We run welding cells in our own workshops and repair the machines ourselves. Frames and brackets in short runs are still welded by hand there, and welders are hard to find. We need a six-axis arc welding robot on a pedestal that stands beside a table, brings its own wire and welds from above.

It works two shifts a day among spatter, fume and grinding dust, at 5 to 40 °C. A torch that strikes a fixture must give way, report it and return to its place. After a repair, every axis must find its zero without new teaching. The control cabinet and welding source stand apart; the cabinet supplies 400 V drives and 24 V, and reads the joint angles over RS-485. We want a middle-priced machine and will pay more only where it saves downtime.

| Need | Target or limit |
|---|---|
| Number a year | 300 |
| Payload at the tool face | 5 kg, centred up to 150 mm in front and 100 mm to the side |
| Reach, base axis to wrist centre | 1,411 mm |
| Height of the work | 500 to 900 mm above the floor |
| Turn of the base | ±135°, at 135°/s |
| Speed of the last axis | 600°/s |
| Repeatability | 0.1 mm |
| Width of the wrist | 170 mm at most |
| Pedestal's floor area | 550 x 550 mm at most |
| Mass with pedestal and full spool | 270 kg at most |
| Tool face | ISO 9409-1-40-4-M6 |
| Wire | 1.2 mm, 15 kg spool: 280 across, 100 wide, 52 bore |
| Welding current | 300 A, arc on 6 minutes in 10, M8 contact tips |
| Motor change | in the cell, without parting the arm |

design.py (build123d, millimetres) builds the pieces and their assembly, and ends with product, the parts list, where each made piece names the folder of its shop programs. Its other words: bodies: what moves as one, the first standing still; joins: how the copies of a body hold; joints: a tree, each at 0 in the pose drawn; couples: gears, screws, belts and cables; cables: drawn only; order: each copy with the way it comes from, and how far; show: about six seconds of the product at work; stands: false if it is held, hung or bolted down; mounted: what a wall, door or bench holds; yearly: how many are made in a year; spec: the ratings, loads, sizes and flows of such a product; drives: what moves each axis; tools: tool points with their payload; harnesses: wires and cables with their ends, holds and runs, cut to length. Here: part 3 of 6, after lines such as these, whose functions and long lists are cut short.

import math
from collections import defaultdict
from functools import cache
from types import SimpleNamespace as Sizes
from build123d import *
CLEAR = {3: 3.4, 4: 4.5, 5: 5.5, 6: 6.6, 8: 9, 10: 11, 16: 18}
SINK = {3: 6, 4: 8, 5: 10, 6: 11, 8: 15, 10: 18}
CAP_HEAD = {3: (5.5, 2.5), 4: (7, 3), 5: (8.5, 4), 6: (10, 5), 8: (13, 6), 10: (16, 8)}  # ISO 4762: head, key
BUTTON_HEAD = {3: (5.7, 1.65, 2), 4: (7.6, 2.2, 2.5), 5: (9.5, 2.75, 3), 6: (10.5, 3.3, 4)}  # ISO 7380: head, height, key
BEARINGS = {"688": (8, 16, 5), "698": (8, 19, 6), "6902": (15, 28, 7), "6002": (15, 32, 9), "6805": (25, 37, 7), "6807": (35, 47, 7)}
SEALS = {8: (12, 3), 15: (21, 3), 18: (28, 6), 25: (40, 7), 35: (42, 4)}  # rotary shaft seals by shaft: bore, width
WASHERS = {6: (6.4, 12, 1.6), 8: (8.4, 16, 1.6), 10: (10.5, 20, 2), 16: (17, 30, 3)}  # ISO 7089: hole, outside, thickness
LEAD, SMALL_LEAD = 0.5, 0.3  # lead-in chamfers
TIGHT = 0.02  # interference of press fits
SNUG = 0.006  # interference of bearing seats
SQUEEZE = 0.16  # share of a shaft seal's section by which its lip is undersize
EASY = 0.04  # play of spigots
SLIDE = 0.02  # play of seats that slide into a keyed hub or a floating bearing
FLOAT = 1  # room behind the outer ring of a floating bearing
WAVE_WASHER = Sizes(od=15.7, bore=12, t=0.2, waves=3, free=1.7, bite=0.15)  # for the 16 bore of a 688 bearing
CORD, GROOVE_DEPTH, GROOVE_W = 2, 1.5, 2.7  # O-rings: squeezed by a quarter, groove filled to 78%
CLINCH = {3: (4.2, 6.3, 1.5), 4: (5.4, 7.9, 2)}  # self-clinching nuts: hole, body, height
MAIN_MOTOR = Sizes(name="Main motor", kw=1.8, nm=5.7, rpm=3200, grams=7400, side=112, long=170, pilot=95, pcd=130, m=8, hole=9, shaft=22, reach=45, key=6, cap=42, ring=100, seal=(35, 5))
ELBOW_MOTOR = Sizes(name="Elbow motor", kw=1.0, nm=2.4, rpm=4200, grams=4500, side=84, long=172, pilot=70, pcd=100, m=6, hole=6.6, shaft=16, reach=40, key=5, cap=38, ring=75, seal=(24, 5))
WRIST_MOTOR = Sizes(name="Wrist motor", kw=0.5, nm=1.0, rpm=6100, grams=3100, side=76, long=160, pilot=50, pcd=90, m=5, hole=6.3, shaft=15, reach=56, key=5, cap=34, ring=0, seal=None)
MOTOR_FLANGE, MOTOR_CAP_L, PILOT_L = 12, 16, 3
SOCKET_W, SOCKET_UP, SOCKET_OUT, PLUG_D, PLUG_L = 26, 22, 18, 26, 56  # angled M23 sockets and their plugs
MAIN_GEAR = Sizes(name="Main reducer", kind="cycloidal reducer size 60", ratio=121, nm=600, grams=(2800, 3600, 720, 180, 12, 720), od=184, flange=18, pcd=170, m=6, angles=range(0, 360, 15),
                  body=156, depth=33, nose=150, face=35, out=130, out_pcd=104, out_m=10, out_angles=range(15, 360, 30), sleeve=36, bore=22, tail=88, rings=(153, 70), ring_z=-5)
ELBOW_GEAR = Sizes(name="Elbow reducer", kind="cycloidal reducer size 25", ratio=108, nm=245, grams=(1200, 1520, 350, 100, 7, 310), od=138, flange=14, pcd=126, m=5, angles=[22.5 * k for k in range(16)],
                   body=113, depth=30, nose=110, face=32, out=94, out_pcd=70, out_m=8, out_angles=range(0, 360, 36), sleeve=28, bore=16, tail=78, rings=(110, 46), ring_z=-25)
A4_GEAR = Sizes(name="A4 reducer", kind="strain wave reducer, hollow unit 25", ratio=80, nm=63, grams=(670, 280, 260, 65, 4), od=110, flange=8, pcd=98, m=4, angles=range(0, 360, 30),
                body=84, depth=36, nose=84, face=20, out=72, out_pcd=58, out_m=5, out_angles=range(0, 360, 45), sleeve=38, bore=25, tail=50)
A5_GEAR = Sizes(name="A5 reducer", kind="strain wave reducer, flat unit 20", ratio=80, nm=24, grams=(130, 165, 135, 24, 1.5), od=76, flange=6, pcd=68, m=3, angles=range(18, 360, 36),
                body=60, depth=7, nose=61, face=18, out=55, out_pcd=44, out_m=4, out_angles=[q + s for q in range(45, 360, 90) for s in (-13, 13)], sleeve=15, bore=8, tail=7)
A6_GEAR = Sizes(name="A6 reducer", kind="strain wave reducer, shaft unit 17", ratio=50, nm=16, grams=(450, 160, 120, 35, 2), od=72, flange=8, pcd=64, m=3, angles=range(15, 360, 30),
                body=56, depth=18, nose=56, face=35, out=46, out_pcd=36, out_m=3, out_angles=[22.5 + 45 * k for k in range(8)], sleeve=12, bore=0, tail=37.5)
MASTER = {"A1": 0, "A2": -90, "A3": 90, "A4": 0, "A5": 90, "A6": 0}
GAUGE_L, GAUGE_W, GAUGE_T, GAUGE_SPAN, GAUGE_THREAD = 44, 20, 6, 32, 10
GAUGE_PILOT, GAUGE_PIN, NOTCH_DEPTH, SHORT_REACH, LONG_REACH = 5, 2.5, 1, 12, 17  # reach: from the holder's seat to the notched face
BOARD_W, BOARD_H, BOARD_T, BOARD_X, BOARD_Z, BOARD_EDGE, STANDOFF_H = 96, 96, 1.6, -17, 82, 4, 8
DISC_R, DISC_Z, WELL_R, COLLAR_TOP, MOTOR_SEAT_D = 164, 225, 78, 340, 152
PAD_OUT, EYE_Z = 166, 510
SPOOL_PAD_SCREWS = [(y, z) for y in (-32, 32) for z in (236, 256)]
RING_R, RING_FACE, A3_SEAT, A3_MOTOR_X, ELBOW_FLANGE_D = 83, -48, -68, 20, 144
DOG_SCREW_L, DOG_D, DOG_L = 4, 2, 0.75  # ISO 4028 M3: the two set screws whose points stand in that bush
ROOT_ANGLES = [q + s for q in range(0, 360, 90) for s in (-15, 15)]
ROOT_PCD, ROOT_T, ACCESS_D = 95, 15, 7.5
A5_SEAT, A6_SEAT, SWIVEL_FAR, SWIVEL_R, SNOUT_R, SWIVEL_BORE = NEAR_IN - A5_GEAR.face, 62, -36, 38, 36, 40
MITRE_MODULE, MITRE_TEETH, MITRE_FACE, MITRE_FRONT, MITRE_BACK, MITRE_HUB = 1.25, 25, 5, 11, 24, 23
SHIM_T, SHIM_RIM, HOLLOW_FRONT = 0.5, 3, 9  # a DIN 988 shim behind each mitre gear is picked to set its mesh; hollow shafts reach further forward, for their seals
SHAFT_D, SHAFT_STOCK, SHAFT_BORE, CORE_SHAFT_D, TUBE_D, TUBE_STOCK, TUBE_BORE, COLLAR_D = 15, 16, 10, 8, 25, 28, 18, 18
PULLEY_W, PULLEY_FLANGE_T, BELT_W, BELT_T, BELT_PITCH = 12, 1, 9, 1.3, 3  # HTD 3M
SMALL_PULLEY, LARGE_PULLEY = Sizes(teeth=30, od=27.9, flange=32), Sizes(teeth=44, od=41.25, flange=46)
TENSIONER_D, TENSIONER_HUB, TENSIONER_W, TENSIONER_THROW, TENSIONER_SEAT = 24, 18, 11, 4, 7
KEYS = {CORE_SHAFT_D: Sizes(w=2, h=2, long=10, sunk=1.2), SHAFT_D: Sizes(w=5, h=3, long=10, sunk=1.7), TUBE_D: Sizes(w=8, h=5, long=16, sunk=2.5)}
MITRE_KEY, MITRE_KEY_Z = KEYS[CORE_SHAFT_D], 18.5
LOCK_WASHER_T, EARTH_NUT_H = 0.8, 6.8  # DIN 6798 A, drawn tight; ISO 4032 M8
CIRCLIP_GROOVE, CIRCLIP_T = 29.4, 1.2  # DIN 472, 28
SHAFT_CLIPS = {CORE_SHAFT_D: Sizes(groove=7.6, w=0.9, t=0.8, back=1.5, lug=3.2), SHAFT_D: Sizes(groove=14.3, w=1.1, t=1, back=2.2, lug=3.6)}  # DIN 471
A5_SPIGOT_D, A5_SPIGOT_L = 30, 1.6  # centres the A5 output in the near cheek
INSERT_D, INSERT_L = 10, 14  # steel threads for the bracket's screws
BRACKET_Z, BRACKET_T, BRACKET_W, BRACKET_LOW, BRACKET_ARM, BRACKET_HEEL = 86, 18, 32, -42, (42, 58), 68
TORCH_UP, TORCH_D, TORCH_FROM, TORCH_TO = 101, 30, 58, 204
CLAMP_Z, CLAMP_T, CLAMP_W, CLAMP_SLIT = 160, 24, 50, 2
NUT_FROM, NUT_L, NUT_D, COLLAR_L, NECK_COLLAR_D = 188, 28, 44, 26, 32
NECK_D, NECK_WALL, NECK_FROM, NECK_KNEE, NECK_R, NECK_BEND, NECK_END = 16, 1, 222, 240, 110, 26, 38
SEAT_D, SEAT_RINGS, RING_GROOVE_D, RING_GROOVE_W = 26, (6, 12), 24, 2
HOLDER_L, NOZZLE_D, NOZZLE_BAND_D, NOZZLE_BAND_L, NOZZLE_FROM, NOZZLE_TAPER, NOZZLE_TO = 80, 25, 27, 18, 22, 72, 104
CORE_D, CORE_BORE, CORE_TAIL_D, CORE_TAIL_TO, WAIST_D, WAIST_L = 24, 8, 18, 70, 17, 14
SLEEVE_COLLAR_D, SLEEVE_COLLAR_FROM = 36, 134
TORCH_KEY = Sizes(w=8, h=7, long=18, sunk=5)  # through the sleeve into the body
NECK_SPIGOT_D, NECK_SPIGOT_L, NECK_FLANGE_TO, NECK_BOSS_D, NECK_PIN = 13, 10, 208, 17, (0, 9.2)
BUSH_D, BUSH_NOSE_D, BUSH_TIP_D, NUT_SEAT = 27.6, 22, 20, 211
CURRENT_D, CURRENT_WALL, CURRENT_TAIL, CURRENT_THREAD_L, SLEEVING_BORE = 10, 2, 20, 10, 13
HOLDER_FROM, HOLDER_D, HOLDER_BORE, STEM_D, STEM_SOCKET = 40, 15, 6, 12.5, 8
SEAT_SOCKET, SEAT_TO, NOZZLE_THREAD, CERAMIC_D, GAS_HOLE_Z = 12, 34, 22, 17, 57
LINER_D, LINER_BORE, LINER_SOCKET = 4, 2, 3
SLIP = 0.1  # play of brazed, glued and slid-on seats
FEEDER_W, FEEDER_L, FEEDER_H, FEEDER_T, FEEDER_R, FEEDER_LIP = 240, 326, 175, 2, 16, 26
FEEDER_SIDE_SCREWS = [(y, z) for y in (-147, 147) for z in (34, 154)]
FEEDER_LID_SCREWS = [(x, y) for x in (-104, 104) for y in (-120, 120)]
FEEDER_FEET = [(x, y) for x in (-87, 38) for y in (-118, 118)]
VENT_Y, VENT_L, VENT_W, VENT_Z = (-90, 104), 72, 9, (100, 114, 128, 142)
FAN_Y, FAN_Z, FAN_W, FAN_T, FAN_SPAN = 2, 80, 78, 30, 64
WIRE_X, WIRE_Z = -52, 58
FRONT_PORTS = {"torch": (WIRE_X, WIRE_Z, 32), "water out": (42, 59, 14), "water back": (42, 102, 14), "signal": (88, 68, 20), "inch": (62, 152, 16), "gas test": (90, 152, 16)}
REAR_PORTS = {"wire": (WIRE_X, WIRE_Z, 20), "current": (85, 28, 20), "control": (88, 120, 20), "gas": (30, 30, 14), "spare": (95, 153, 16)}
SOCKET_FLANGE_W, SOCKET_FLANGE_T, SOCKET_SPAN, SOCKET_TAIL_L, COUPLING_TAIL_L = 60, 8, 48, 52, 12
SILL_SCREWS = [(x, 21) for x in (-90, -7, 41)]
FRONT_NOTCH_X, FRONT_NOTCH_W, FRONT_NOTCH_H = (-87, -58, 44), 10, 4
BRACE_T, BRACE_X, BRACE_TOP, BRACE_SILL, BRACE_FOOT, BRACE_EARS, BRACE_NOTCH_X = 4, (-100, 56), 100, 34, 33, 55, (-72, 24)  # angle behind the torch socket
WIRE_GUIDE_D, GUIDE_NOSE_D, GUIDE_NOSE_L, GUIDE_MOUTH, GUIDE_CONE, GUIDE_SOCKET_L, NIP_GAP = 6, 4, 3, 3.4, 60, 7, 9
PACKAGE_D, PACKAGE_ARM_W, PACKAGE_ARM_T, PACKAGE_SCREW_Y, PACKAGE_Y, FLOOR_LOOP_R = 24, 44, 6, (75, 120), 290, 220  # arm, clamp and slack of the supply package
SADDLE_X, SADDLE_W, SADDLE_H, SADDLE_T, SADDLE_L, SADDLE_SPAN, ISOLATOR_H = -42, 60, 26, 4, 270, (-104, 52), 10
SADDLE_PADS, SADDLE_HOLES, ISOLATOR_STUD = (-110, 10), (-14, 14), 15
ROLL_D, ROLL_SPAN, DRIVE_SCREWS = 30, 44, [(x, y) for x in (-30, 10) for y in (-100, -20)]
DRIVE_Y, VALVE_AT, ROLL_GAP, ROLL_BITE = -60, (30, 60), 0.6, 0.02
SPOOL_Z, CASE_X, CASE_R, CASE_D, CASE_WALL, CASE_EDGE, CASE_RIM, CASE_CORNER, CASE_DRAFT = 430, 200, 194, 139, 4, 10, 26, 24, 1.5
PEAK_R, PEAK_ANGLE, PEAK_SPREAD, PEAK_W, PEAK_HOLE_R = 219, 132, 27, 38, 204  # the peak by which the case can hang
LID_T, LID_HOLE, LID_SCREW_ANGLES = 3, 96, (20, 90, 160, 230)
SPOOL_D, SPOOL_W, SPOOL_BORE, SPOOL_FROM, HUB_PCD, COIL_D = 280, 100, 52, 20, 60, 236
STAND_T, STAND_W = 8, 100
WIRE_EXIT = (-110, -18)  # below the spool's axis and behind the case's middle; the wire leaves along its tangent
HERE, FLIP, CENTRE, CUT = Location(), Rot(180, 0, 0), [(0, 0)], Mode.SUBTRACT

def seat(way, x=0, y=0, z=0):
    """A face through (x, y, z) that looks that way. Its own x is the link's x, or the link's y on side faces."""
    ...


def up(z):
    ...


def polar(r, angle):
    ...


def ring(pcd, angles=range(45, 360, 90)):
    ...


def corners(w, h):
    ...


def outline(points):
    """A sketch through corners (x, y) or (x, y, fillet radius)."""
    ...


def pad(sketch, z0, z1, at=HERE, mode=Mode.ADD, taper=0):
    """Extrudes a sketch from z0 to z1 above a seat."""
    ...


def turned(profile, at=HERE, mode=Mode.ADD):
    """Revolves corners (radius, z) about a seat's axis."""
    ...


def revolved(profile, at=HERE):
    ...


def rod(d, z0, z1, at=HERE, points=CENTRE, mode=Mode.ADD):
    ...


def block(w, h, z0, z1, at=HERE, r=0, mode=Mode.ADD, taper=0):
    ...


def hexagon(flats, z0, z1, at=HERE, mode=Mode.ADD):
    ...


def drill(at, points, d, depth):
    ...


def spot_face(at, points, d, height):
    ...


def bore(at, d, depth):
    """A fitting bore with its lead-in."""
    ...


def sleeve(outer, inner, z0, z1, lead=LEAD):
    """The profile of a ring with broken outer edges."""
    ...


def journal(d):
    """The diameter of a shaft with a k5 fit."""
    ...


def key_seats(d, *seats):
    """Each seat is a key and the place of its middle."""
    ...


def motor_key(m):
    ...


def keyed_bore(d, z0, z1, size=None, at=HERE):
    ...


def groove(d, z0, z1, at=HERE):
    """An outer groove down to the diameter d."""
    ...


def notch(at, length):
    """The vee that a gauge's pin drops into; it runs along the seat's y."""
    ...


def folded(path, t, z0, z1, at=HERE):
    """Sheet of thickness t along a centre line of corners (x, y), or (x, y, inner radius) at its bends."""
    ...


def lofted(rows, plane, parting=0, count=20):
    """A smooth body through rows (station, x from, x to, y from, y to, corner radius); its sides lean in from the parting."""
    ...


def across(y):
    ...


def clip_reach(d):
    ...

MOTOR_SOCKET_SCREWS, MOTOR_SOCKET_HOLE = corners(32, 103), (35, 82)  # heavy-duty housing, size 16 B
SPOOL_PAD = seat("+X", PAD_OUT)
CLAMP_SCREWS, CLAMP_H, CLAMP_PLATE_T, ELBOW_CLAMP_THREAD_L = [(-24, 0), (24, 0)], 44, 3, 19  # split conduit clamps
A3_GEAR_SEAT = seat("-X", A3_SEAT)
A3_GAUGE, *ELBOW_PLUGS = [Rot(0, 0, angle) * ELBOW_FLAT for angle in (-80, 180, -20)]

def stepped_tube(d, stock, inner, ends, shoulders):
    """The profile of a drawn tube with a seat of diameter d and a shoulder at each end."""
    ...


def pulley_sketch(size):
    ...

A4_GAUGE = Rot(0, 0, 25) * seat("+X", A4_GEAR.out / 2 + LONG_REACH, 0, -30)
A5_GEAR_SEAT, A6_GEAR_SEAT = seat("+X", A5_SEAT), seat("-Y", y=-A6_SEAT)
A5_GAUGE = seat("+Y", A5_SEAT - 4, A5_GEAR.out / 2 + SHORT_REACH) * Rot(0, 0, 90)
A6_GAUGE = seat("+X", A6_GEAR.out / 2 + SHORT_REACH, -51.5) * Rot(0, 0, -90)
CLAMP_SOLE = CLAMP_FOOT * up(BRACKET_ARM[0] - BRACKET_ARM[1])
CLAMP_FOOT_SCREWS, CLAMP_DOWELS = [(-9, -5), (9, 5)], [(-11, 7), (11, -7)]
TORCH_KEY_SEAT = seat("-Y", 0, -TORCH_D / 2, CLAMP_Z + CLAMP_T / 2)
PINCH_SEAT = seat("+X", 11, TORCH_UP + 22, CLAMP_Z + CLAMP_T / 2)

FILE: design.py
def make_torch_clamp(slotted=True):
    w, foot, y = CLAMP_W / 2, BRACKET_W / 2, TORCH_UP
    half = [(foot, BRACKET_ARM[1]), (w, y - 14), (w, y + 10), (14, y + 21, 7), (14, y + 30)]
    with BuildPart() as clamp:
        pad(outline(half + [(-x, *rest) for x, *rest in half[::-1]]), CLAMP_Z, CLAMP_Z + CLAMP_T)
        bore(Pos(0, y, CLAMP_Z + CLAMP_T), TORCH_D, CLAMP_T)
        if slotted:
            keyed_bore(TORCH_D, CLAMP_Z, CLAMP_Z + CLAMP_T, TORCH_KEY, Pos(0, y) * Rot(0, 0, -90))
            block(CLAMP_SLIT, 30, CLAMP_Z, CLAMP_Z + CLAMP_T, Pos(0, y + 20), mode=CUT)
        spot_face(PINCH_SEAT, CENTRE, SINK[5], 12)
        drill(PINCH_SEAT, CENTRE, CLEAR[5], 11)
        drill(PINCH_SEAT, CENTRE, 5, 32)
        drill(CLAMP_SOLE, CLAMP_FOOT_SCREWS, 5, 15)
        drill(CLAMP_SOLE, CLAMP_DOWELS, 4, 12)
    return clamp.part


HANDLE_SCREW, AIR_PORT, LEAD_SIDE = Rot(0, 0, 25) * seat("+X", 20.5, 0, 146), seat("-Z", 0, 29, 98), Rot(0, 0, -45)
LEAD_BRANCH = LEAD_SIDE * seat("+X", 30, 0, 68)
NUT_TO, NECK_SOCKET_FLOOR, WAIST_FROM = NUT_FROM + NUT_L, TORCH_TO - NECK_SPIGOT_L - GROOVE_DEPTH, HANDLE_SCREW.position.Z - WAIST_L / 2
NECK_TIP = up(NECK_KNEE) * Pos(0, -NECK_R) * Rot(NECK_BEND, 0, 0) * Pos(0, NECK_R, NECK_END)
NECK_BORE, CURRENT_TO = NECK_D - 2 * NECK_WALL, CURRENT_TAIL - NECK_END
STEM_FROM = CURRENT_TO - STEM_SOCKET


def by_diameter(*steps):
    return [(d / 2, z) for d, z in steps]


TORCH_BODY = by_diameter((CORE_BORE, TORCH_FROM), (CORE_TAIL_D - 1, TORCH_FROM), (CORE_TAIL_D, TORCH_FROM + LEAD), (CORE_TAIL_D, CORE_TAIL_TO), (CORE_D - 1, CORE_TAIL_TO),
                         (CORE_D - SLIP, CORE_TAIL_TO + LEAD), (CORE_D - SLIP, TORCH_TO), (NECK_SPIGOT_D + 0.6, TORCH_TO), (NECK_SPIGOT_D, TORCH_TO - 0.3),
                         (NECK_SPIGOT_D, NECK_SOCKET_FLOOR), (CORE_BORE, NECK_SOCKET_FLOOR))
BODY_SLEEVE = stepped_tube(TORCH_D, SLEEVE_COLLAR_D, CORE_D, (CORE_TAIL_TO, TORCH_TO - LEAD), (SLEEVE_COLLAR_FROM, CLAMP_Z))
TORCH_NUT = by_diameter((TORCH_D, NUT_FROM), (NUT_D - 2, NUT_FROM), (NUT_D, NUT_FROM + 1), (NUT_D, NUT_TO - 8), (NUT_D - 8, NUT_TO), (BUSH_NOSE_D + 0.4, NUT_TO),
                        (BUSH_NOSE_D + 0.4, NUT_SEAT), (TORCH_D, NUT_SEAT))
NECK_PLUG = by_diameter((CORE_BORE, TORCH_TO - NECK_SPIGOT_L), (NECK_SPIGOT_D - 0.6, TORCH_TO - NECK_SPIGOT_L), (NECK_SPIGOT_D - EASY, TORCH_TO - NECK_SPIGOT_L + 0.3),
                        (NECK_SPIGOT_D - EASY, TORCH_TO), (CORE_D - SLIP, TORCH_TO), (CORE_D - SLIP, NECK_FLANGE_TO), (NECK_BOSS_D - SLIP, NECK_FLANGE_TO), (NECK_BOSS_D - SLIP, NUT_TO),
                        (CURRENT_D + SLIP, NUT_TO), (CURRENT_D + SLIP, NECK_FLANGE_TO), (CORE_BORE, NECK_FLANGE_TO))
COLLAR_BUSH = by_diameter((CORE_D, TORCH_TO + LEAD), (BUSH_D, TORCH_TO + LEAD), (BUSH_D, NUT_SEAT), (BUSH_NOSE_D - SLIP, NUT_SEAT), (BUSH_NOSE_D - SLIP, NUT_TO + LEAD),
                          (BUSH_TIP_D - SLIP, NECK_FROM), (CURRENT_D + 1, NECK_FROM), (CURRENT_D + 1, NUT_TO + LEAD), (NECK_BOSS_D, NUT_TO + LEAD), (NECK_BOSS_D, NECK_FLANGE_TO), (CORE_D, NECK_FLANGE_TO))
NECK_COLLAR = by_diameter((BUSH_NOSE_D, NUT_TO + LEAD), (NECK_COLLAR_D - 1, NUT_TO + LEAD), (NECK_COLLAR_D, NUT_TO + 1), (NECK_COLLAR_D, TORCH_TO + COLLAR_L - 5),
                          (NECK_COLLAR_D - 4, TORCH_TO + COLLAR_L - 3), (NECK_D + 6, TORCH_TO + COLLAR_L - 3), (NECK_D + 4, TORCH_TO + COLLAR_L), (NECK_D + SLIP, TORCH_TO + COLLAR_L),
                          (NECK_D + SLIP, NECK_FROM), (BUSH_TIP_D, NECK_FROM))
NOZZLE_SEAT = by_diameter((NECK_D + SLIP, 0), (SEAT_D - 4, 0), (SEAT_D, 2), (SEAT_D, NOZZLE_FROM), (NOZZLE_THREAD, NOZZLE_FROM), (NOZZLE_THREAD, SEAT_TO - LEAD), (NOZZLE_THREAD - 1, SEAT_TO),
                          (CERAMIC_D, SEAT_TO), (CERAMIC_D, NOZZLE_FROM), (NECK_BORE, NOZZLE_FROM), (NECK_BORE, SEAT_SOCKET), (NECK_D + SLIP, SEAT_SOCKET))
TIP_HOLDER = by_diameter((HOLDER_BORE, CURRENT_TO), (CURRENT_D, CURRENT_TO), (CURRENT_D, STEM_FROM + LEAD), (CURRENT_D + 1, STEM_FROM), (STEM_D - 0.6, STEM_FROM), (STEM_D, STEM_FROM + 1),
                         (STEM_D, HOLDER_FROM), (HOLDER_D, HOLDER_FROM), (HOLDER_D, HOLDER_L - 1), (HOLDER_D - 2, HOLDER_L), (HOLDER_BORE, HOLDER_L))
GAS_NOZZLE = by_diameter((NOZZLE_THREAD + 0.4, NOZZLE_FROM), (NOZZLE_BAND_D - 1, NOZZLE_FROM), (NOZZLE_BAND_D, NOZZLE_FROM + LEAD), (NOZZLE_BAND_D, NOZZLE_FROM + NOZZLE_BAND_L),
                         (NOZZLE_D, NOZZLE_FROM + NOZZLE_BAND_L + 1), (NOZZLE_D, NOZZLE_TAPER), (19, NOZZLE_TO), (16, NOZZLE_TO), (NOZZLE_THREAD - 1, NOZZLE_TAPER),
                         (NOZZLE_THREAD - 1, SEAT_TO + 2), (NOZZLE_THREAD, SEAT_TO + 2), (NOZZLE_THREAD, NOZZLE_FROM + 3), (NOZZLE_THREAD + 0.4, NOZZLE_FROM + 3))


def make_torch_key():
    """Clocks body and sleeve in the clamp; it insulates, and its glue fills the slot round it."""
    with BuildPart() as key:
        block(TORCH_KEY.w, TORCH_KEY.long, -TORCH_KEY.sunk, TORCH_KEY.h - TORCH_KEY.sunk, r=TORCH_KEY.w)
    return key.part


def make_torch_body():
    """Carries current, gas and wire from the hose to the neck; its waist stands clear of the handle's screw."""
    with BuildPart() as body:
        turned(TORCH_BODY)
        groove(WAIST_D, WAIST_FROM, WAIST_FROM + WAIST_L)
        drill(up(TORCH_TO), [NECK_PIN], 3, 6)
        add(TORCH_KEY_SEAT * make_torch_key(), mode=CUT)
    return body.part


def make_body_sleeve():
    """Insulates clamp, nut and handle from the body; its collar stops against the clamp."""
    with BuildPart() as tube:
        turned(BODY_SLEEVE)
        drill(HANDLE_SCREW, CENTRE, 4, 10)
        add(TORCH_KEY_SEAT * make_torch_key(), mode=CUT)
    return tube.part


NUT_FLUTES = ring(NUT_D + 9, range(0, 360, 45))


def make_torch_nut():
    with BuildPart() as nut:
        turned(TORCH_NUT)
        rod(13, NUT_FROM, NUT_FROM + NUT_L, points=NUT_FLUTES, mode=CUT)
    return nut.part


def make_torch_handle():
    """The black shell round the torch body."""
    rows = [(TORCH_FROM + 20, -19, 19, -19, 19, 16), (96, -21, 21, -36, 26, 8), (120, -21, 21, -40, 30, 7), (140, -21, 21, -40, 22, 8), (CLAMP_Z - 1, -20, 20, -38, 20, 10)]
    with BuildPart() as handle:
        add(lofted(rows, up, count=10))
        rod(TORCH_D + 0.4, TORCH_FROM, CLAMP_Z, mode=CUT)
        rod(SLEEVE_COLLAR_D + 0.4, SLEEVE_COLLAR_FROM - LEAD, CLAMP_Z, mode=CUT)
        spot_face(HANDLE_SCREW, CENTRE, 9, 6)
        drill(HANDLE_SCREW, CENTRE, CLEAR[4], 8)
        rod(13, -20, 0, AIR_PORT)  # the torch has no blow-out air, so its port is blind
        spot_face(AIR_PORT, CENTRE, 11, 20)
        drill(AIR_PORT, CENTRE, 4.2, 12)
    return handle.part


def make_neck_plug():
    with BuildPart() as plug:
        turned(NECK_PLUG)
        spot_face(up(TORCH_TO), [NECK_PIN], 3.1, 2.8)
    return plug.part


def make_collar_bush():
    return revolved(COLLAR_BUSH)


def make_neck_collar():
    return revolved(NECK_COLLAR)


def swan_neck(outer, inner, start, end):
    """A tube along the neck, from start on the body's axis to end on the nozzle's."""
    with BuildPart() as tube:
        with BuildLine(Plane.YZ):
            Line((0, start), (0, NECK_KNEE))
            bend = JernArc((0, NECK_KNEE), (0, 1), NECK_R, NECK_BEND)
            Line(bend @ 1, bend @ 1 + (bend % 1) * (NECK_END + end))
        with BuildSketch(Plane.XY.offset(start)):
            Circle(outer / 2)
            Circle(inner / 2, mode=CUT)
        sweep()
    return tube.part


def make_torch_neck():
    """The jacket; it carries the nozzle and no current."""
    return swan_neck(NECK_D, NECK_BORE, NECK_FROM, SEAT_SOCKET)


def make_current_tube():
    """It ends in a thread soon after its bend, so that the bent jacket passes over it."""
    return swan_neck(CURRENT_D, CURRENT_D - 2 * CURRENT_WALL, NECK_FLANGE_TO, CURRENT_TO)


def make_nozzle_seat():
    with BuildPart() as ferrule:
        turned(NOZZLE_SEAT)
        for z in SEAT_RINGS:
            groove(RING_GROOVE_D, z, z + RING_GROOVE_W)
    return ferrule.part


def make_tip_holder():
    """Its stem goes down the jacket's straight end, and is screwed tight against the end face of the current tube."""
    with BuildPart() as holder:
        turned(TIP_HOLDER)
        drill(up(HOLDER_L), CENTRE, 8, 12)
        drill(up(HOLDER_L), CENTRE, 6.8, 14)
        drill(seat("+X", HOLDER_D / 2, 0, GAS_HOLE_Z), CENTRE, 3, HOLDER_D)  # shielding gas leaves here, and a pin spanner grips here
    return holder.part


def make_gas_nozzle():
    return revolved(GAS_NOZZLE)


# ================================================================ wire feeder
FAN_SEAT = seat("+X", FEEDER_W / 2, FAN_Y, FAN_Z)
VALVE_SCREWS = [(VALVE_AT[0] + x, VALVE_AT[1]) for x in (-9, 9)]
FRONT_FACE = across(-FEEDER_L / 2)
SOCKET_SCREWS = [(WIRE_X + x, WIRE_Z + z) for x, z in corners(SOCKET_SPAN, SOCKET_SPAN)]
TROUGH = Pos(SADDLE_X, 0, SADDLE_T - ISOLATOR_H - SADDLE_H)
PACKAGE_SCREWS, PACKAGE_CLAMP_SEAT = [(0, y) for y in PACKAGE_SCREW_Y], Pos(0, PACKAGE_Y, PACKAGE_ARM_T) * Rot(0, 0, 90)
WIRE_LINE = seat("+Y", WIRE_X, 0, WIRE_Z)
# The guides' ends along the wire: from the rear coupling to the first rolls, between the rolls, and from the last rolls into the torch socket.
INLET_Y = (DRIVE_Y + ROLL_SPAN / 2 + NIP_GAP, FEEDER_L / 2 - COUPLING_TAIL_L + GUIDE_SOCKET_L - LEAD)
BETWEEN_Y = (DRIVE_Y - ROLL_SPAN / 2 + NIP_GAP, DRIVE_Y + ROLL_SPAN / 2 - NIP_GAP)
OUTLET_Y = (SOCKET_TAIL_L - FEEDER_L / 2 - GUIDE_SOCKET_L + LEAD, DRIVE_Y - ROLL_SPAN / 2 - NIP_GAP)
GUIDE_CONE_L = (GUIDE_MOUTH - LINER_BORE) / 2 / math.tan(math.radians(GUIDE_CONE / 2))


def guide_profile(y0, y1):
    """A tube with two tapered noses; the wire comes in at y1, through a cone."""
    return by_diameter((LINER_BORE, y0), (GUIDE_NOSE_D, y0), (WIRE_GUIDE_D, y0 + GUIDE_NOSE_L), (WIRE_GUIDE_D, y1 - GUIDE_NOSE_L), (GUIDE_NOSE_D, y1), (GUIDE_MOUTH, y1),
                       (LINER_BORE, y1 - GUIDE_CONE_L))


def make_inlet_guide():
    return revolved(guide_profile(*INLET_Y))


def make_outlet_guide():
    return revolved(guide_profile(*OUTLET_Y))


def make_socket_brace():
    """Takes the torch hose's pull from the socket to the feeder's two front feet."""
    t, (x0, x1), (left, right), wall = BRACE_T, BRACE_X, BRACE_NOTCH_X, FEEDER_T - FEEDER_L / 2
    with BuildPart() as brace:
        folded([(wall + t / 2, BRACE_TOP), (wall + t / 2, FEEDER_T + t / 2, t), (wall + BRACE_EARS, FEEDER_T + t / 2)], t, x0, x1, seat("+X"))
        block(2 * (x1 - right), 2 * (BRACE_TOP - BRACE_SILL), -t, 0, across(wall) * Pos(x1, BRACE_TOP), r=2 * t, mode=CUT)  # clears the water couplings
        block(right - left, 2 * (BRACE_EARS - BRACE_FOOT), 0, FEEDER_T + t, Pos((left + right) / 2, wall + BRACE_EARS), r=2 * t, mode=CUT)  # clears the drive's feet
        drill(across(wall), [(WIRE_X, WIRE_Z)], FRONT_PORTS["torch"][2] + 0.4, t)
        drill(across(wall), SOCKET_SCREWS + SILL_SCREWS, CLINCH[4][0], t)
        drill(up(FEEDER_T + t), FEEDER_FEET, 7, t)
    return brace.part


def make_package_arm():
    """Reaches back from the saddle and carries the clamp of the supply package."""
    y0, y1 = PACKAGE_SCREW_Y[0] - 15, PACKAGE_Y + 36
    with BuildPart() as arm:
        block(PACKAGE_ARM_W, y1 - y0, 0, PACKAGE_ARM_T, Pos(0, (y0 + y1) / 2), r=8)
        drill(up(PACKAGE_ARM_T), PACKAGE_SCREWS, 6, PACKAGE_ARM_T)
        drill(PACKAGE_CLAMP_SEAT, CLAMP_SCREWS, 6, PACKAGE_ARM_T)
    return arm.part


def make_feeder_saddle():
    top, low = -ISOLATOR_H - SADDLE_T / 2, -ISOLATOR_H - SADDLE_H + SADDLE_T / 2
    x0, x1 = SADDLE_X - SADDLE_W / 2, SADDLE_X + SADDLE_W / 2
    with BuildPart() as saddle:
        folded([(SADDLE_SPAN[0], top), (x0, top, SADDLE_T), (x0, low, SADDLE_T), (x1, low, SADDLE_T), (x1, top, SADDLE_T), (SADDLE_SPAN[1], top)], SADDLE_T, -SADDLE_L / 2, SADDLE_L / 2, across(0))
        drill(HERE, FEEDER_FEET + [(SADDLE_X + x, y) for x in SADDLE_HOLES for y in SADDLE_PADS], 7, ISOLATOR_H + SADDLE_H)
        drill(TROUGH, PACKAGE_SCREWS, 7, SADDLE_T)
    return saddle.part


def make_feeder_shell():
    t = FEEDER_T
    x, top = (FEEDER_W - t) / 2, FEEDER_H - t / 2
    with BuildPart() as shell:
        folded([(FEEDER_LIP - x, top), (-x, top, t), (-x, t / 2, FEEDER_R), (x, t / 2, FEEDER_R), (x, top, t), (x - FEEDER_LIP, top)], t, -FEEDER_L / 2, FEEDER_L / 2, across(0))
        drill(seat("+X", FEEDER_W / 2), FEEDER_SIDE_SCREWS, 5, FEEDER_W)
        drill(up(FEEDER_H), FEEDER_LID_SCREWS, CLINCH[4][0], t)
        drill(up(t), FEEDER_FEET + DRIVE_SCREWS, 7, t)
        drill(up(t), VALVE_SCREWS, CLEAR[4], t)
        for y in VENT_Y:
            for z in VENT_Z:
                block(VENT_L, VENT_W, -t, 0, seat("+X", FEEDER_W / 2, y, z), r=VENT_W / 2, mode=CUT)
        drill(FAN_SEAT, CENTRE, 60, t)
        drill(FAN_SEAT, corners(FAN_SPAN, FAN_SPAN), CLEAR[4], t)
    return shell.part


def feeder_panel(end, ports):
    """An end wall with a lip at each side; end is -1 in front and 1 behind."""
    t = FEEDER_T
    x, y = FEEDER_W / 2 - 1.5 * t, end * (FEEDER_L - t) / 2
    with BuildPart() as panel:
        folded([(-x, y - end * FEEDER_LIP), (-x, y, t), (x, y, t), (x, y - end * FEEDER_LIP)], t, FEEDER_R + t, FEEDER_H - 2 * t)
        skirt = [(x - 2 * t, FEEDER_R + t), (x - 2 * t, 12), (x - 12, t + 0.5)]
        pad(outline(skirt + [(-a, b) for a, b in skirt[::-1]]), -t / 2, t / 2, across(y))
        drill(seat("+X", FEEDER_W / 2), FEEDER_SIDE_SCREWS, CLINCH[4][0], FEEDER_W)
        for px, pz, d in ports.values():
            rod(d + 0.4, -t, t, across(y), [(px, pz)], CUT)
    return panel.part


def make_feeder_front():
    with BuildPart() as front:
        add(feeder_panel(-1, FRONT_PORTS))
        drill(FRONT_FACE, SOCKET_SCREWS + SILL_SCREWS, 5, FEEDER_T)
        for x in FRONT_NOTCH_X:
            block(FRONT_NOTCH_W, 2 * FRONT_NOTCH_H, -FEEDER_T, 0, FRONT_FACE * Pos(x, FEEDER_H - 2 * FEEDER_T), r=1, mode=CUT)
    return front.part


def make_feeder_rear():
    return feeder_panel(1, REAR_PORTS)


def make_feeder_lid():
    with BuildPart() as lid:
        block(FEEDER_W - 4, FEEDER_L, 0, FEEDER_T, r=4)
        drill(up(FEEDER_T), FEEDER_LID_SCREWS, 5, FEEDER_T)
    return lid.part


# ================================================================ spool holder
CASE_SEAT = seat("+X", CASE_X, 0, SPOOL_Z)
LID_SCREWS = ring(2 * (CASE_R - 18), LID_SCREW_ANGLES) + [(CASE_R - 22, 22 - CASE_R)]
OUTLET_SEAT = Pos(CASE_R, 0, CASE_D / 2) * Rot(0, CASE_DRAFT, 0) * seat("+X", 0, *WIRE_EXIT)
PEAK_SEAT = Pos(*polar(PEAK_HOLE_R, PEAK_ANGLE), (CASE_D + PEAK_W) / 2)


def make_spool_stand():
    t = STAND_T
    with BuildPart() as stand:
        folded([(PAD_OUT + t / 2, DISC_Z), (PAD_OUT + t / 2, 292, 1.5 * t), (CASE_X - t / 2, 345, 1.5 * t), (CASE_X - t / 2, SPOOL_Z + 45)], t, -STAND_W / 2, STAND_W / 2, across(0))
        drill(SPOOL_PAD * up(t), SPOOL_PAD_SCREWS, CLEAR[8], t)
        drill(CASE_SEAT, ring(HUB_PCD), CLEAR[6], t)
    return stand.part


def drop_sketch(inset):
    """The case's outline: round, with one square corner."""
    r = CASE_R - inset
    with BuildSketch() as drop:
        Circle(r)
        Rectangle(r, r, align=(Align.MIN, Align.MAX))
        fillet(drop.vertices().sort_by_distance((r, -r, 0))[0], max(CASE_CORNER - inset, 12))
    return drop.sketch


def case_peak(inset):
    r, half, middle = CASE_R - inset - 1, PEAK_W / 2 - inset, up(CASE_D / 2)
    plan = outline([(0, 0), polar(r, PEAK_ANGLE - PEAK_SPREAD), (*polar(PEAK_R - 1.1 * inset, PEAK_ANGLE), CASE_EDGE - inset), polar(r, PEAK_ANGLE + PEAK_SPREAD)])
    blend = [(r - 20, half + 16), (r, half + 16), (r, half, CASE_WALL + inset), (PEAK_R, half)]
    with BuildPart() as peak:
        for side in (1, -1):
            pad(plan, 0, side * PEAK_W, middle, taper=CASE_DRAFT)
        turned(blend + [(x, -z, *rest) for x, z, *rest in blend[::-1]], middle, Mode.INTERSECT)
    return peak.part


def case_body(inset):
    with BuildPart() as body:
        for z in (inset, CASE_D - inset):
            pad(drop_sketch(inset), CASE_D / 2, z, taper=CASE_DRAFT)
        fillet(body.edges().group_by(Axis.Z)[0] + body.edges().group_by(Axis.Z)[-1], CASE_EDGE - inset)
        add(case_peak(inset))
    return body.part


def make_spool_case():
    with BuildPart() as case:
        add(case_body(0))
        add(case_body(CASE_WALL), mode=CUT)
        pad(drop_sketch(CASE_RIM), CASE_D - 2 * CASE_WALL, CASE_D, mode=CUT)
        drill(up(CASE_WALL), ring(HUB_PCD), 12.2, CASE_WALL)
        drill(OUTLET_SEAT * up(1), CENTRE, 20.5, CASE_WALL + 2)
        drill(up(CASE_D), LID_SCREWS, 5, CASE_WALL)
        drill(PEAK_SEAT, CENTRE, CLEAR[8], PEAK_W)
    return case.part


def make_spool_lid():
    with BuildPart() as lid:
        pad(drop_sketch(CASE_EDGE), 0, LID_T)
        drill(up(LID_T), CENTRE, LID_HOLE, LID_T)
        drill(up(LID_T), LID_SCREWS, 5, LID_T)
    return lid.part


# ================================================================ bought: servomotors (flange on z = 0, shaft upward)
def motor_rooms(m):
    """Ends of the stator, brake and resolver rooms."""
    return -MOTOR_FLANGE - 4, -round(0.58 * m.long), -round(0.66 * m.long), -round(0.86 * m.long), 6 - m.long


def motor_sockets(m):
    """Where the power and the resolver socket stand on the housing."""
    places = {"Main motor": [(0, -104), (0, -138)], "Elbow motor": [(0, -98), (0, -138)], "Wrist motor": [(-15, -84), (15, -128)]}[m.name]
    return [seat("-Y", x, -m.side / 2, z) for x, z in places]


def face_groove(inner, z):
    turned(sleeve(inner + CORD + GROOVE_W, inner + CORD - GROOVE_W, z - GROOVE_DEPTH, z + 1, lead=0.1), mode=CUT)


def motor_outline(m):
    flute = CAP_HEAD[m.m][0] + 3
    with BuildSketch() as body:
        RectangleRounded(m.side, m.side, 0.14 * m.side)
        with PolarLocations(m.pcd / 2 + flute, 4, start_angle=45):
            RectangleRounded(2.4 * flute, 2.4 * flute, flute / 2, rotation=45, mode=CUT)
    return body.sketch


def make_motor_housing(m):
    front, stator_end, shield, brake_end, _ = motor_rooms(m)
    with BuildPart() as housing:
        block(m.side, m.side, -MOTOR_FLANGE, 0, r=0.12 * m.side)
        pad(motor_outline(m), brake_end - 2, -MOTOR_FLANGE)
        turned(sleeve(m.pilot - EASY, 0, -1, PILOT_L))
        drill(HERE, ring(m.pcd), m.hole, MOTOR_FLANGE)
        if m.ring:
            face_groove(m.ring, 0)
        rod(0.8 * m.side, stator_end, front, mode=CUT)
        rod(0.8 * m.side, brake_end - 2, shield, mode=CUT)
        rod(2.2 * m.shaft, shield, -4, mode=CUT)
        rod(m.shaft + 0.6, -4, PILOT_L, mode=CUT)
        if m.seal:
            drill(up(PILOT_L), CENTRE, *m.seal)
        for at in motor_sockets(m):
            drill(at, CENTRE, 16, 6)
    return housing.part


def make_motor_end_cap(m):
    *_, brake_end, end = motor_rooms(m)
    with BuildPart() as cap:
        pad(motor_outline(m), -m.long, brake_end - 2)
        chamfer(cap.edges().group_by(Axis.Z)[-1], 0.6)
        turned(sleeve(m.cap, 0, -m.long - MOTOR_CAP_L, 3 - m.long, lead=2))
        rod(0.6 * m.side, end, brake_end, mode=CUT)
        heads = [seat("-Z", x, y, -m.long) for x, y in ring(0.84 * m.side)]
        heads += [seat("+X" if x > 0 else "-X", x, y, 10 - m.long) for x, y in corners(m.side, m.side / 2)]
        for at in heads:  # the sunk heads of its screws
            drill(at, CENTRE, SINK[4], 3)
            rod(CAP_HEAD[4][0], -3, -0.5, at)
            hexagon(CAP_HEAD[4][1], -2.5, 0, at, CUT)
    return cap.part


def make_motor_stator(m):
    front, end, *_ = motor_rooms(m)
    r, inner, head = 0.4 * m.side, 0.23 * m.side + 0.5, 12
    return revolved([(inner, end + head), (inner + 2, end + head), (inner + 2, end + 2), (r - 2, end + 2), (r - 2, end + head), (r, end + head), (r, front - head), (r - 2, front - head),
                     (r - 2, front - 2), (inner + 2, front - 2), (inner + 2, front - head), (inner, front - head)])


def make_motor_brake(m):
    _, _, shield, end, _ = motor_rooms(m)
    return revolved(sleeve(0.74 * m.side, m.shaft + 4, end + 7, shield))


def make_motor_resolver(m):
    *_, front, end = motor_rooms(m)
    return revolved(sleeve(0.6 * m.side, m.shaft + 11, end, front - 4))


def make_motor_bearing(m):
    return revolved(sleeve(2.2 * m.shaft, m.shaft + 0.2, -11, 0))


def make_motor_seal(m):
    """Keeps the reducer's oil from the motor's bearings, winding and brake."""
    return make_shaft_seal(m.shaft, m.seal)


def make_motor_rotor(m):
    front, stator_end, _, brake_end, end = motor_rooms(m)
    with BuildPart() as rotor:
        turned(sleeve(m.shaft - SLIDE if m.seal else journal(m.shaft), 0, end + 1, m.reach))  # the shafts of A1 to A3 slide into their reducers
        rod(0.46 * m.side, stator_end + 12, front - 12)  # magnets
        rod(0.68 * m.side, brake_end + 2, brake_end + 6.5)  # brake disc
        rod(m.shaft + 10, end + 2, brake_end - 4)  # resolver rotor
        block(m.key, m.reach - 14, -1, 0.4 * m.key, seat("+X", m.shaft / 2, 0, m.reach / 2 + 6), r=m.key)
    return rotor.part


def make_motor_socket():
    outlet = seat("+X", z=SOCKET_UP)
    with BuildPart() as socket:
        w = SOCKET_W / 2
        pad(outline([(-w, 0), (w, 0), (w, SOCKET_UP + w), (0, SOCKET_UP + w), (-w, SOCKET_UP)]), -w, w, across(0))
        fillet(socket.edges().filter_by(Plane.XZ).filter_by(lambda e: e.center().Z > 1 and e.center().X < w - 1), 6)
        rod(25, 0, SOCKET_OUT, outlet)
        rod(23, 0, SOCKET_OUT + 10, outlet)
        rod(16, -5, 0)
    return socket.part


def make_motor_plug():
    r = PLUG_D / 2
    return revolved([(11.5, 0), (r + 0.5, 0), (r + 0.5, 18), (r - 1, 19), (r - 1, 21), (r, 22), (r, 40), (r - 2, 42), (r - 2, 44), (r - 1, 45), (r - 1, PLUG_L - 3), (r - 4, PLUG_L),
                     (0, PLUG_L), (0, 12), (11.5, 12)])


# ================================================================ bought: reducers (flange seat on z = 0, output upward)
# The reducers of A3 to A6 are ordered with a mastering notch on their output; these are its places
GEAR_NOTCHES = {ELBOW_GEAR.name: A3_GEAR_SEAT.inverse() * seat("+X", RING_FACE) * A3_GAUGE * up(-LONG_REACH), A4_GEAR.name: A4_GAUGE * up(-LONG_REACH),
                A5_GEAR.name: A5_GEAR_SEAT.inverse() * A5_GAUGE * up(-SHORT_REACH), A6_GEAR.name: A6_GEAR_SEAT.inverse() * A6_GAUGE * up(-SHORT_REACH)}
NOTCH_TURNS = {ELBOW_GEAR.name: 90 - MASTER["A3"], A4_GEAR.name: MASTER["A4"], A5_GEAR.name: MASTER["A5"], A6_GEAR.name: MASTER["A6"]}


def is_cycloidal(g):
    return "cycloidal" in g.kind


def nose_top(g):
    return g.face - (8 if is_cycloidal(g) else 3)


def out_thread(g):
    return min(2 * g.out_m + 3, g.face - 10)


def wave_from(g):
    return (1 if g.bore else 4) - g.depth


def main_bearing_places(g):
    return [nose_top(g) - 4, 13 - g.depth] if is_cycloidal(g) else [nose_top(g) - 4]


def make_reducer_bearing(g):
    return revolved(sleeve(0.4 * g.out + 0.6 * g.nose, g.out + 0.2, -10, 0, lead=0.3))

def make_reducer_seal(g):
    r, section = g.out / 2, 0.3 * (g.nose - g.out)
    lip = r - SQUEEZE * section
    return revolved([(r + 0.5, -3.5), (r + section, -3.5), (r + section, 0), (r + 0.5, 0), (lip, -1.2), (lip, -2.6)], up(nose_top(g)))


def make_reducer_case(g):
    with BuildPart() as case:
        turned([(g.out / 2 + 0.4, -g.depth), (g.body / 2 - 1, -g.depth), ((g.body - EASY) / 2, 1 - g.depth), ((g.body - EASY) / 2, 0), (g.od / 2, 0), (g.od / 2, g.flange - LEAD),
                (g.od / 2 - LEAD, g.flange), (g.nose / 2, g.flange), (g.nose / 2, nose_top(g)), (g.out / 2 + 0.4, nose_top(g))])
        for z in main_bearing_places(g):
            rod(0.4 * g.out + 0.6 * g.nose, z - 10, z + 4, mode=CUT)
        drill(up(g.flange), ring(g.pcd, g.angles), CLEAR[g.m], g.flange)
        if is_cycloidal(g):  # groove of the O-ring
            turned(sleeve(g.body + 2, g.rings[0], -GROOVE_W / 2, GROOVE_W / 2), up(g.ring_z), CUT)
        else:  # end shield, and the way of the gauge's pin
            turned(sleeve(g.out + 2, g.sleeve + 0.06, -g.depth, wave_from(g) - 0.1, lead=0.1))
            spot_face(GEAR_NOTCHES[g.name], CENTRE, GAUGE_PIN + 0.5, (g.body - g.out) / 2)
        if not g.bore:  # housing of the input shaft's bearings
            turned(sleeve(30, g.sleeve + 0.06, 1 - g.tail, 1 - g.depth))
        if g is A4_GEAR:
            drill(up(g.flange), ring(ROOT_PCD, ROOT_ANGLES), ACCESS_D, g.flange)
            spot_face(up(-g.depth), ring(g.out - 15, range(0, 360, 45)), 14, 1)  # windows that let the housing's grease reach the teeth
    return case.part


def make_reducer_output(g):
    hub = g.face - out_thread(g) - 1
    with BuildPart() as output:
        turned(sleeve(g.out - EASY, g.sleeve + 1, hub, g.face))
        if is_cycloidal(g):  # carrier: two plates and the posts through the discs
            rod(g.out - EASY, 1 - g.depth, 14 - g.depth)
            rod(g.sleeve + 1, -g.depth, 0, mode=CUT)
            rod(0.16 * g.out, 14 - g.depth, hub, points=ring(0.64 * g.out, range(0, 360, 60)))
            face_groove(g.rings[1], g.face)
        else:  # the rigid spline round the wave generator
            turned(sleeve(g.out - EASY, g.out - 8, wave_from(g), hub + 1, lead=0.2))
        if g is ELBOW_GEAR:  # rim for the notch
            x, y, z = GEAR_NOTCHES[g.name].position
            turned(sleeve(g.out - 10, g.out - 16, z, 2 - g.depth))
            turned(sleeve(2 * math.hypot(x, y), g.out - 16, z - 3, z + 3))
        if g is A5_GEAR:
            turned(sleeve(A5_SPIGOT_D - EASY, g.sleeve + 1, g.face - 1, g.face + A5_SPIGOT_L, lead=0.2))
        if g.name in GEAR_NOTCHES:
            notch(Rot(0, 0, NOTCH_TURNS[g.name]) * GEAR_NOTCHES[g.name], 7)
        drill(up(g.face), ring(g.out_pcd, g.out_angles), g.out_m, out_thread(g))
    return output.part


def make_reducer_disc(g):
    with BuildPart() as disc:
        rod(g.out - 3, 0, 11, points=[(1.3, 0)])
        drill(up(11), CENTRE, g.sleeve + 4, 11)
        drill(Pos(1.3, 0, 11), ring(0.64 * g.out, range(0, 360, 60)), 0.16 * g.out + 2.62, 11)
    return disc.part


def make_reducer_input(g):
    with BuildPart() as shaft:
        if is_cycloidal(g):
            rod(g.sleeve, -g.tail, g.face - 12)
            rod(g.sleeve + 3, 14.1 - g.depth, g.face - out_thread(g) - 1.1)  # shut in between the carrier's plates, so that it stays when the motor is drawn out
            keyed_bore(g.bore, -g.tail, 38 - g.tail, motor_key(MAIN_MOTOR if g is MAIN_GEAR else ELBOW_MOTOR))
        else:  # wave generator
            rod(g.sleeve, -g.tail, 15 - g.depth)
            rod(g.out - 8.6, wave_from(g), wave_from(g) + 8)
            if g.bore:
                keyed_bore(g.bore, -g.tail, 15 - g.depth)
            else:
                rod(journal(CORE_SHAFT_D), MITRE_FRONT - A6_SEAT, -g.tail)
                key_seats(CORE_SHAFT_D, (MITRE_KEY, MITRE_KEY_Z - A6_SEAT))
    return shaft.part


# ================================================================ bought: drive parts
ROLLER_AXIS = Pos(0, -TENSIONER_THROW)


def set_screw(r, z):
    """The sunk end of a hub's M3 set screw, opposite its keyway."""
    at = seat("-X", -r, 0, z)
    drill(at, CENTRE, 3, 1.5)
    hexagon(1.5, -3, 0, at, CUT)


def tooth_gap(module, teeth, backlash):
    """One flank of an involute gap about +x, from the root outward."""
    pitch = module * teeth / 2
    base = pitch * math.cos(math.radians(20))

    def involute(r):
        a = math.acos(min(base / r, 1))
        return math.tan(a) - a

    half = math.pi / teeth / 2 + backlash / pitch / 2 - involute(pitch)
    return [polar(r, math.degrees(half + involute(r))) for r in (pitch - 1.25 * module, base, pitch, pitch + 1.2 * module)]


def gap_sketch(module, teeth, backlash):
    flank = tooth_gap(module, teeth, backlash)
    other = [(x, -y) for x, y in flank]
    with BuildSketch() as gap:
        with BuildLine():
            Polyline(flank[1], flank[0], other[0], other[1])
            ThreePointArc(*flank[1:])
            ThreePointArc(*other[1:])
            Line(flank[-1], other[-1])
        make_face()
    return gap.sketch


def make_mitre_gear(d):
    """Straight bevel gear with its apex at the origin."""
    cone = MITRE_MODULE * MITRE_TEETH / math.sqrt(2)
    toe = 1 - MITRE_FACE / cone

    def corner(share, height):
        return share * (cone + height) / math.sqrt(2), share * (cone - height) / math.sqrt(2)

    tip, root = MITRE_MODULE, -1.7 * MITRE_MODULE
    gap = Pos(-cone, 0) * gap_sketch(MITRE_MODULE, MITRE_TEETH * math.sqrt(2), 0.12).face()
    cutter = Solid.make_loft([(Rot(0, 45, 0) * up(k * cone) * gap.scale(k, about=(0, 0, 0))).outer_wire() for k in (toe - 0.05, 1.05)], ruled=True)
    with BuildPart() as gear:
        turned([(0, corner(toe, root)[1]), corner(toe, root), corner(toe, tip), corner(1, tip), corner(1, root), (MITRE_HUB / 2, corner(1, root)[1] + 1), (MITRE_HUB / 2, MITRE_BACK), (0, MITRE_BACK)])
        with PolarLocations(0, MITRE_TEETH):
            add(cutter, mode=CUT)
        keyed_bore(d, 0, MITRE_BACK, MITRE_KEY)
        set_screw(MITRE_HUB / 2, MITRE_BACK - 3)
    return gear.part


def make_pulley(d, size=SMALL_PULLEY, flanges=2):
    """A pulley with one flange leaves room for a second, which is screwed on."""
    with BuildPart() as pulley:
        pad(pulley_sketch(size), 0, PULLEY_W - PULLEY_FLANGE_T * (flanges == 1))
        for z in (0, PULLEY_W - PULLEY_FLANGE_T)[:flanges]:
            rod(size.flange, z, z + PULLEY_FLANGE_T)
        keyed_bore(d, 0, PULLEY_W, motor_key(WRIST_MOTOR) if d == WRIST_MOTOR.shaft else None)
        set_screw(size.od / 2, PULLEY_W / 2)
    return pulley.part


def make_belt(span, size):
    z, back = (PULLEY_W - BELT_W) / 2, size.od + 2 * BELT_T
    with BuildPart() as belt:
        block(span + back, back, z, z + BELT_W, Pos(span / 2, 0), r=back)
        block(span + size.od, size.od, 0, PULLEY_W, Pos(span / 2, 0), r=back, mode=CUT)
    return belt.part


def make_tensioner_hub():
    """An eccentric about its screw; a key in the second socket turns it."""
    with BuildPart() as hub:
        rod(TENSIONER_HUB, 0, TENSIONER_W, ROLLER_AXIS)
        for z in (0, TENSIONER_W - 0.5):
            rod(TENSIONER_HUB + 3, z, z + 0.5, ROLLER_AXIS)
        drill(up(TENSIONER_W), CENTRE, 4.2, TENSIONER_W)
        spot_face(up(TENSIONER_SEAT), CENTRE, 7.4, TENSIONER_W)
        hexagon(3, TENSIONER_SEAT, TENSIONER_W, ROLLER_AXIS * ROLLER_AXIS, CUT)
    return hub.part


def make_tensioner_roller():
    return revolved(sleeve(TENSIONER_D, TENSIONER_HUB + 0.06, 0.6, TENSIONER_W - 0.6, lead=0.2))


def make_shaft_seal(d, size=None):
    """Its back lies on z = 0; the lip looks toward the grease, and presses on the shaft."""
    outer, width = size or SEALS[d]
    section = [(0.3, 0), (0.9, 0), (1, 0.1), (1, 0.9), (0.9, 1), (0.72, 1), (0.72, 0.3), (0.48, 0.3), (0.36, 0.9), (0.14, 0.9), (-0.06, 0.7)]  # in shares of its height and width
    return revolved([(d / 2 + a * (outer - d) / 2, b * width) for a, b in section])


def make_o_ring(inner, cord):
    with BuildPart() as seal:
        Torus((inner + cord) / 2, cord / 2)
    return seal.part


def ball_row(name, play=0, mode=Mode.ADD):
    d, outer, width = BEARINGS[name]
    with Locations(up(width / 2)):
        Torus((d + outer) / 4, 0.14 * (outer - d) + play, mode=mode)


def make_inner_ring(name):
    d, outer, width = BEARINGS[name]
    with BuildPart() as inner:
        turned(sleeve(d + 0.32 * (outer - d), d, 0, width, lead=0.1))
        ball_row(name, 0.05, CUT)
    return inner.part


def make_outer_ring(name):
    d, outer, width = BEARINGS[name]
    r, lip = d / 2 + 0.16 * (outer - d) + 0.05, outer / 2 - 0.16 * (outer - d)
    with BuildPart() as race:
        turned([(r, 0.3), (lip, 0.3), (lip, 0), (outer / 2, 0), (outer / 2, width), (lip, width), (lip, width - 0.3), (r, width - 0.3)])
        ball_row(name)
    return race.part


def make_key(d):
    size = KEYS[d]
    with BuildPart() as key:
        block(size.w + TIGHT, size.long, -size.sunk, size.h - size.sunk, r=size.w)
    return key.part


def make_shim_ring(d, t):
    return revolved(sleeve(d + 2 * SHIM_RIM, d + 0.1, 0, t, lead=0.05))


def make_wave_washer():
    """Its crests press on a bearing's outer ring and on the floor of the bore behind it."""
    size = WAVE_WASHER
    rise = (FLOAT - size.t) / 2 + size.bite
    with BuildPart() as wave:
        for phase in range(0, 361, 45):
            with BuildSketch(Plane.XZ.rotated((0, 0, phase / size.waves))):
                with Locations(((size.od + size.bore) / 4, FLOAT / 2 + polar(rise, phase)[1])):
                    Rectangle((size.od - size.bore) / 2, size.t)
        loft()
    with BuildPart() as washer:
        with PolarLocations(0, size.waves):
            add(wave.part)
    return washer.part


def make_shaft_circlip(d):
    size = SHAFT_CLIPS[d]
    with BuildPart() as clip:
        rod(size.groove + 1.6 * size.back, 0, size.t, points=[(-0.2 * size.back, 0)])
        block(size.lug + 1, 5.6, 0, size.t, Pos((size.groove + size.lug) / 2 - 0.8, 0), r=1.2)
        rod(size.groove - TIGHT, 0, size.t, mode=CUT)  # springs tight onto the floor of its groove
        block(d, 0.8, 0, size.t, Pos(d / 2, 0), mode=CUT)
    return clip.part


def make_circlip():
    with BuildPart() as clip:
        rod(CIRCLIP_GROOVE, -CIRCLIP_T, 0)
        rod(24.6, -CIRCLIP_T, 0, points=[(0.5, 0)], mode=CUT)
        block(10, 7, -CIRCLIP_T, 0, Pos(13, 0), mode=CUT)
    return clip.part


# ================================================================ bought: fasteners and fittings
def make_cap_screw(m, length):
    head, key = CAP_HEAD[m]
    with BuildPart() as screw:
        turned([(0, -length), (0.4 * m, -length), (m / 2, 0.1 * m - length), (m / 2, 0), (head / 2, 0), (head / 2, 0.9 * m), (head / 2 - 0.1 * m, m), (0, m)])
        hexagon(key, 0.45 * m, m, mode=CUT)
    return screw.part


def make_button_screw(m, length):
    head, height, key = BUTTON_HEAD[m]
    with BuildPart() as screw:
        turned([(0, -length), (0.4 * m, -length), (m / 2, 0.1 * m - length), (m / 2, 0), (head / 2, 0), (head / 2, 0.2 * height), (0.42 * head, 0.6 * height), (0.25 * head, height), (0, height)])
        hexagon(key, 0.4 * height, height, mode=CUT)
    return screw.part


def make_set_screw(m, length, dog=False):
    tip = [(DOG_D / 2, -length), (DOG_D / 2, DOG_L - length), (m / 2, DOG_L - length)] if dog else [(0.38 * m, -length), (m / 2, 0.12 * m - length)]
    with BuildPart() as screw:
        turned([(0, -length), *tip, (m / 2, 0), (0, 0)])
        hexagon(m / 2, -0.4 * m, 0, mode=CUT)
    return screw.part


def make_hexagon_bolt(m, length):
    flats, height = {5: (8, 3.5), 8: (13, 5.3), 16: (24, 10)}[m]
    with BuildPart() as bolt:
        turned(sleeve(m, 0, -length, 1))
        hexagon(flats, 0, height)
    return bolt.part


def make_washer(m):
    hole, outside, t = WASHERS[m]
    return revolved(sleeve(outside, hole, 0, t, lead=0.15))


def make_disc_insert():
    return revolved(sleeve(INSERT_D, 6, -INSERT_L, 0))


def make_lock_washer(m):
    with BuildPart() as washer:  # DIN 6798 A
        turned(sleeve(SINK[m], m + 0.4, 0, LOCK_WASHER_T, lead=0.1))
        with PolarLocations(SINK[m] / 2, 12):
            Box(m / 2, 0.6, 4, mode=CUT)
    return washer.part


def make_lid_insert():
    return revolved(sleeve(5, 4, -CASE_WALL, 0, lead=0.1))


def make_clinch_nut(m):
    hole, body, height = CLINCH[m]
    return revolved([(m / 2, -0.9), (hole / 2, -0.9), (hole / 2, 0), (body / 2, 0), (body / 2, height), (m / 2, height)])


def make_spacer(m, length):
    return revolved(sleeve(2 * m, m + 0.3, 0, length, lead=0.2))


def make_dowel(d, length):
    over = 0.015 if d > 6 else SNUG  # m6
    return revolved(sleeve(d + over, 0, 0, length, lead=d / 10))


def make_lock_nut():
    with BuildPart() as nut:
        hexagon(10, 0, 5.2)
        turned([(0, 5.2), (4.7, 5.2), (4, 7), (0, 7)])
        rod(6, 0, 7, mode=CUT)
    return nut.part


def make_nut(m):
    flats, height = (13, EARTH_NUT_H) if m == 8 else (m + 5, 4)
    with BuildPart() as nut:
        hexagon(flats, 0, height)
        rod(m, 0, height, mode=CUT)
    return nut.part


def make_standoff():
    return revolved(sleeve(CLINCH[3][0], 3, 0, STANDOFF_H, lead=0.1))


def make_lifting_eye():
    with BuildPart() as eye:  # DIN 580 M12
        turned([(0, -20.5), (5, -20.5), (6, -19.5), (6, 0), (15, 0), (15, 4.5), (4, 10), (0, 10)])
        with Locations(across(0) * Pos(0, 27)):
            Torus(21, 6)
    return eye.part


def make_buffer(d, length):
    return revolved([(0, -10), (3, -10), (3, 0), (d / 2, 0), (d / 2, length, length / 6), (0, length)])


def make_isolator():
    return revolved([(0, -3), (3, -3), (3, -ISOLATOR_H), (10, -ISOLATOR_H), (10, 0), (3, 0), (3, ISOLATOR_STUD), (0, ISOLATOR_STUD)])


def make_oil_plug():
    with BuildPart() as plug:  # DIN 908 M8x1
        turned([(0, -8), (4, -8), (4, 0), (6, 0), (6, 3), (0, 3)])
        hexagon(4, -1, 3, mode=CUT)
    return plug.part


def make_sealing_cap():
    return revolved([(0, 0), (5.8, 0), (5.8, -3.5), (6.7, -3.5), (7.45, -3), (7.45, 0), (9, 0), (9, 2, 1), (0, 2)])


def make_gauge_cartridge(reach):
    """Its spring holds the pin just clear of the notched face, until the mastering probe pushes it in."""
    pin = by_diameter((0, 0.5 - reach), (GAUGE_PIN, 2.5 - reach), (GAUGE_PIN, 6.5 - reach), (GAUGE_PILOT - 0.6, 6.5 - reach), (GAUGE_PILOT - TIGHT, 6.8 - reach), (GAUGE_PILOT - TIGHT, 0))
    with BuildPart() as gauge:
        turned([*pin, (GAUGE_THREAD / 2, 0), *[(r, GAUGE_T + z) for r, z in ((GAUGE_THREAD / 2, 0), (9.5, 0), (9.5, 2), (8, 2), (8, 3), (9, 3), (9, 7), (8, 8), (0, 8))]])
        block(1.6, 20, GAUGE_T + 6.5, GAUGE_T + 8, mode=CUT)
    return gauge.part


def clip_eye(d):
    return Pos(-clip_reach(d), 0, d / 2 + 3)


def make_p_clip(d):
    eye = clip_eye(d) * across(0)
    with BuildPart() as clip:
        block(clip_reach(d) + 8, 15, 0, 2, Pos(4 - clip_reach(d) / 2, 0), r=3)
        rod(d + 5.6, -8, 8, eye)
        rod(d, -8, 8, eye, mode=CUT)
        drill(up(2), CENTRE, 6.4, 2)
    return clip.part


def make_clamp_half(d):
    with BuildPart() as half:
        block(62, 28, 0, CLAMP_H / 2, r=4)
        rod(d, -15, 15, across(0), [(0, CLAMP_H / 2)], CUT)
        drill(up(CLAMP_H / 2), CLAMP_SCREWS, CLEAR[6], CLAMP_H)
    return half.part


def make_clamp_plate():
    with BuildPart() as plate:
        block(62, 28, 0, CLAMP_PLATE_T, r=4)
        drill(up(CLAMP_PLATE_T), CLAMP_SCREWS, CLEAR[6], CLAMP_PLATE_T)
    return plate.part


def make_power_socket():
    w, h = MOTOR_SOCKET_HOLE
    with BuildPart() as socket:
        block(43, 113, 0, 4, r=4)
        block(43, 93, 4, 28, r=5)
        block(w - 1, h - 2, -10, 0, r=3)
        block(w, h + 2, 14, 28, r=3, mode=CUT)
        drill(up(4), MOTOR_SOCKET_SCREWS, CLEAR[4], 4)
    return socket.part


def guide_socket(tail, way_d):
    """In a fitting's tail: the socket for a wire guide, and the cone that leads on into the wire's way."""
    r, floor = (WIRE_GUIDE_D + 2 * SLIP) / 2, GUIDE_SOCKET_L - tail
    return [(way_d / 2, floor + GUIDE_CONE_L), (GUIDE_MOUTH / 2, floor), (r, floor), (r, LEAD - tail), (r + LEAD, -tail)]
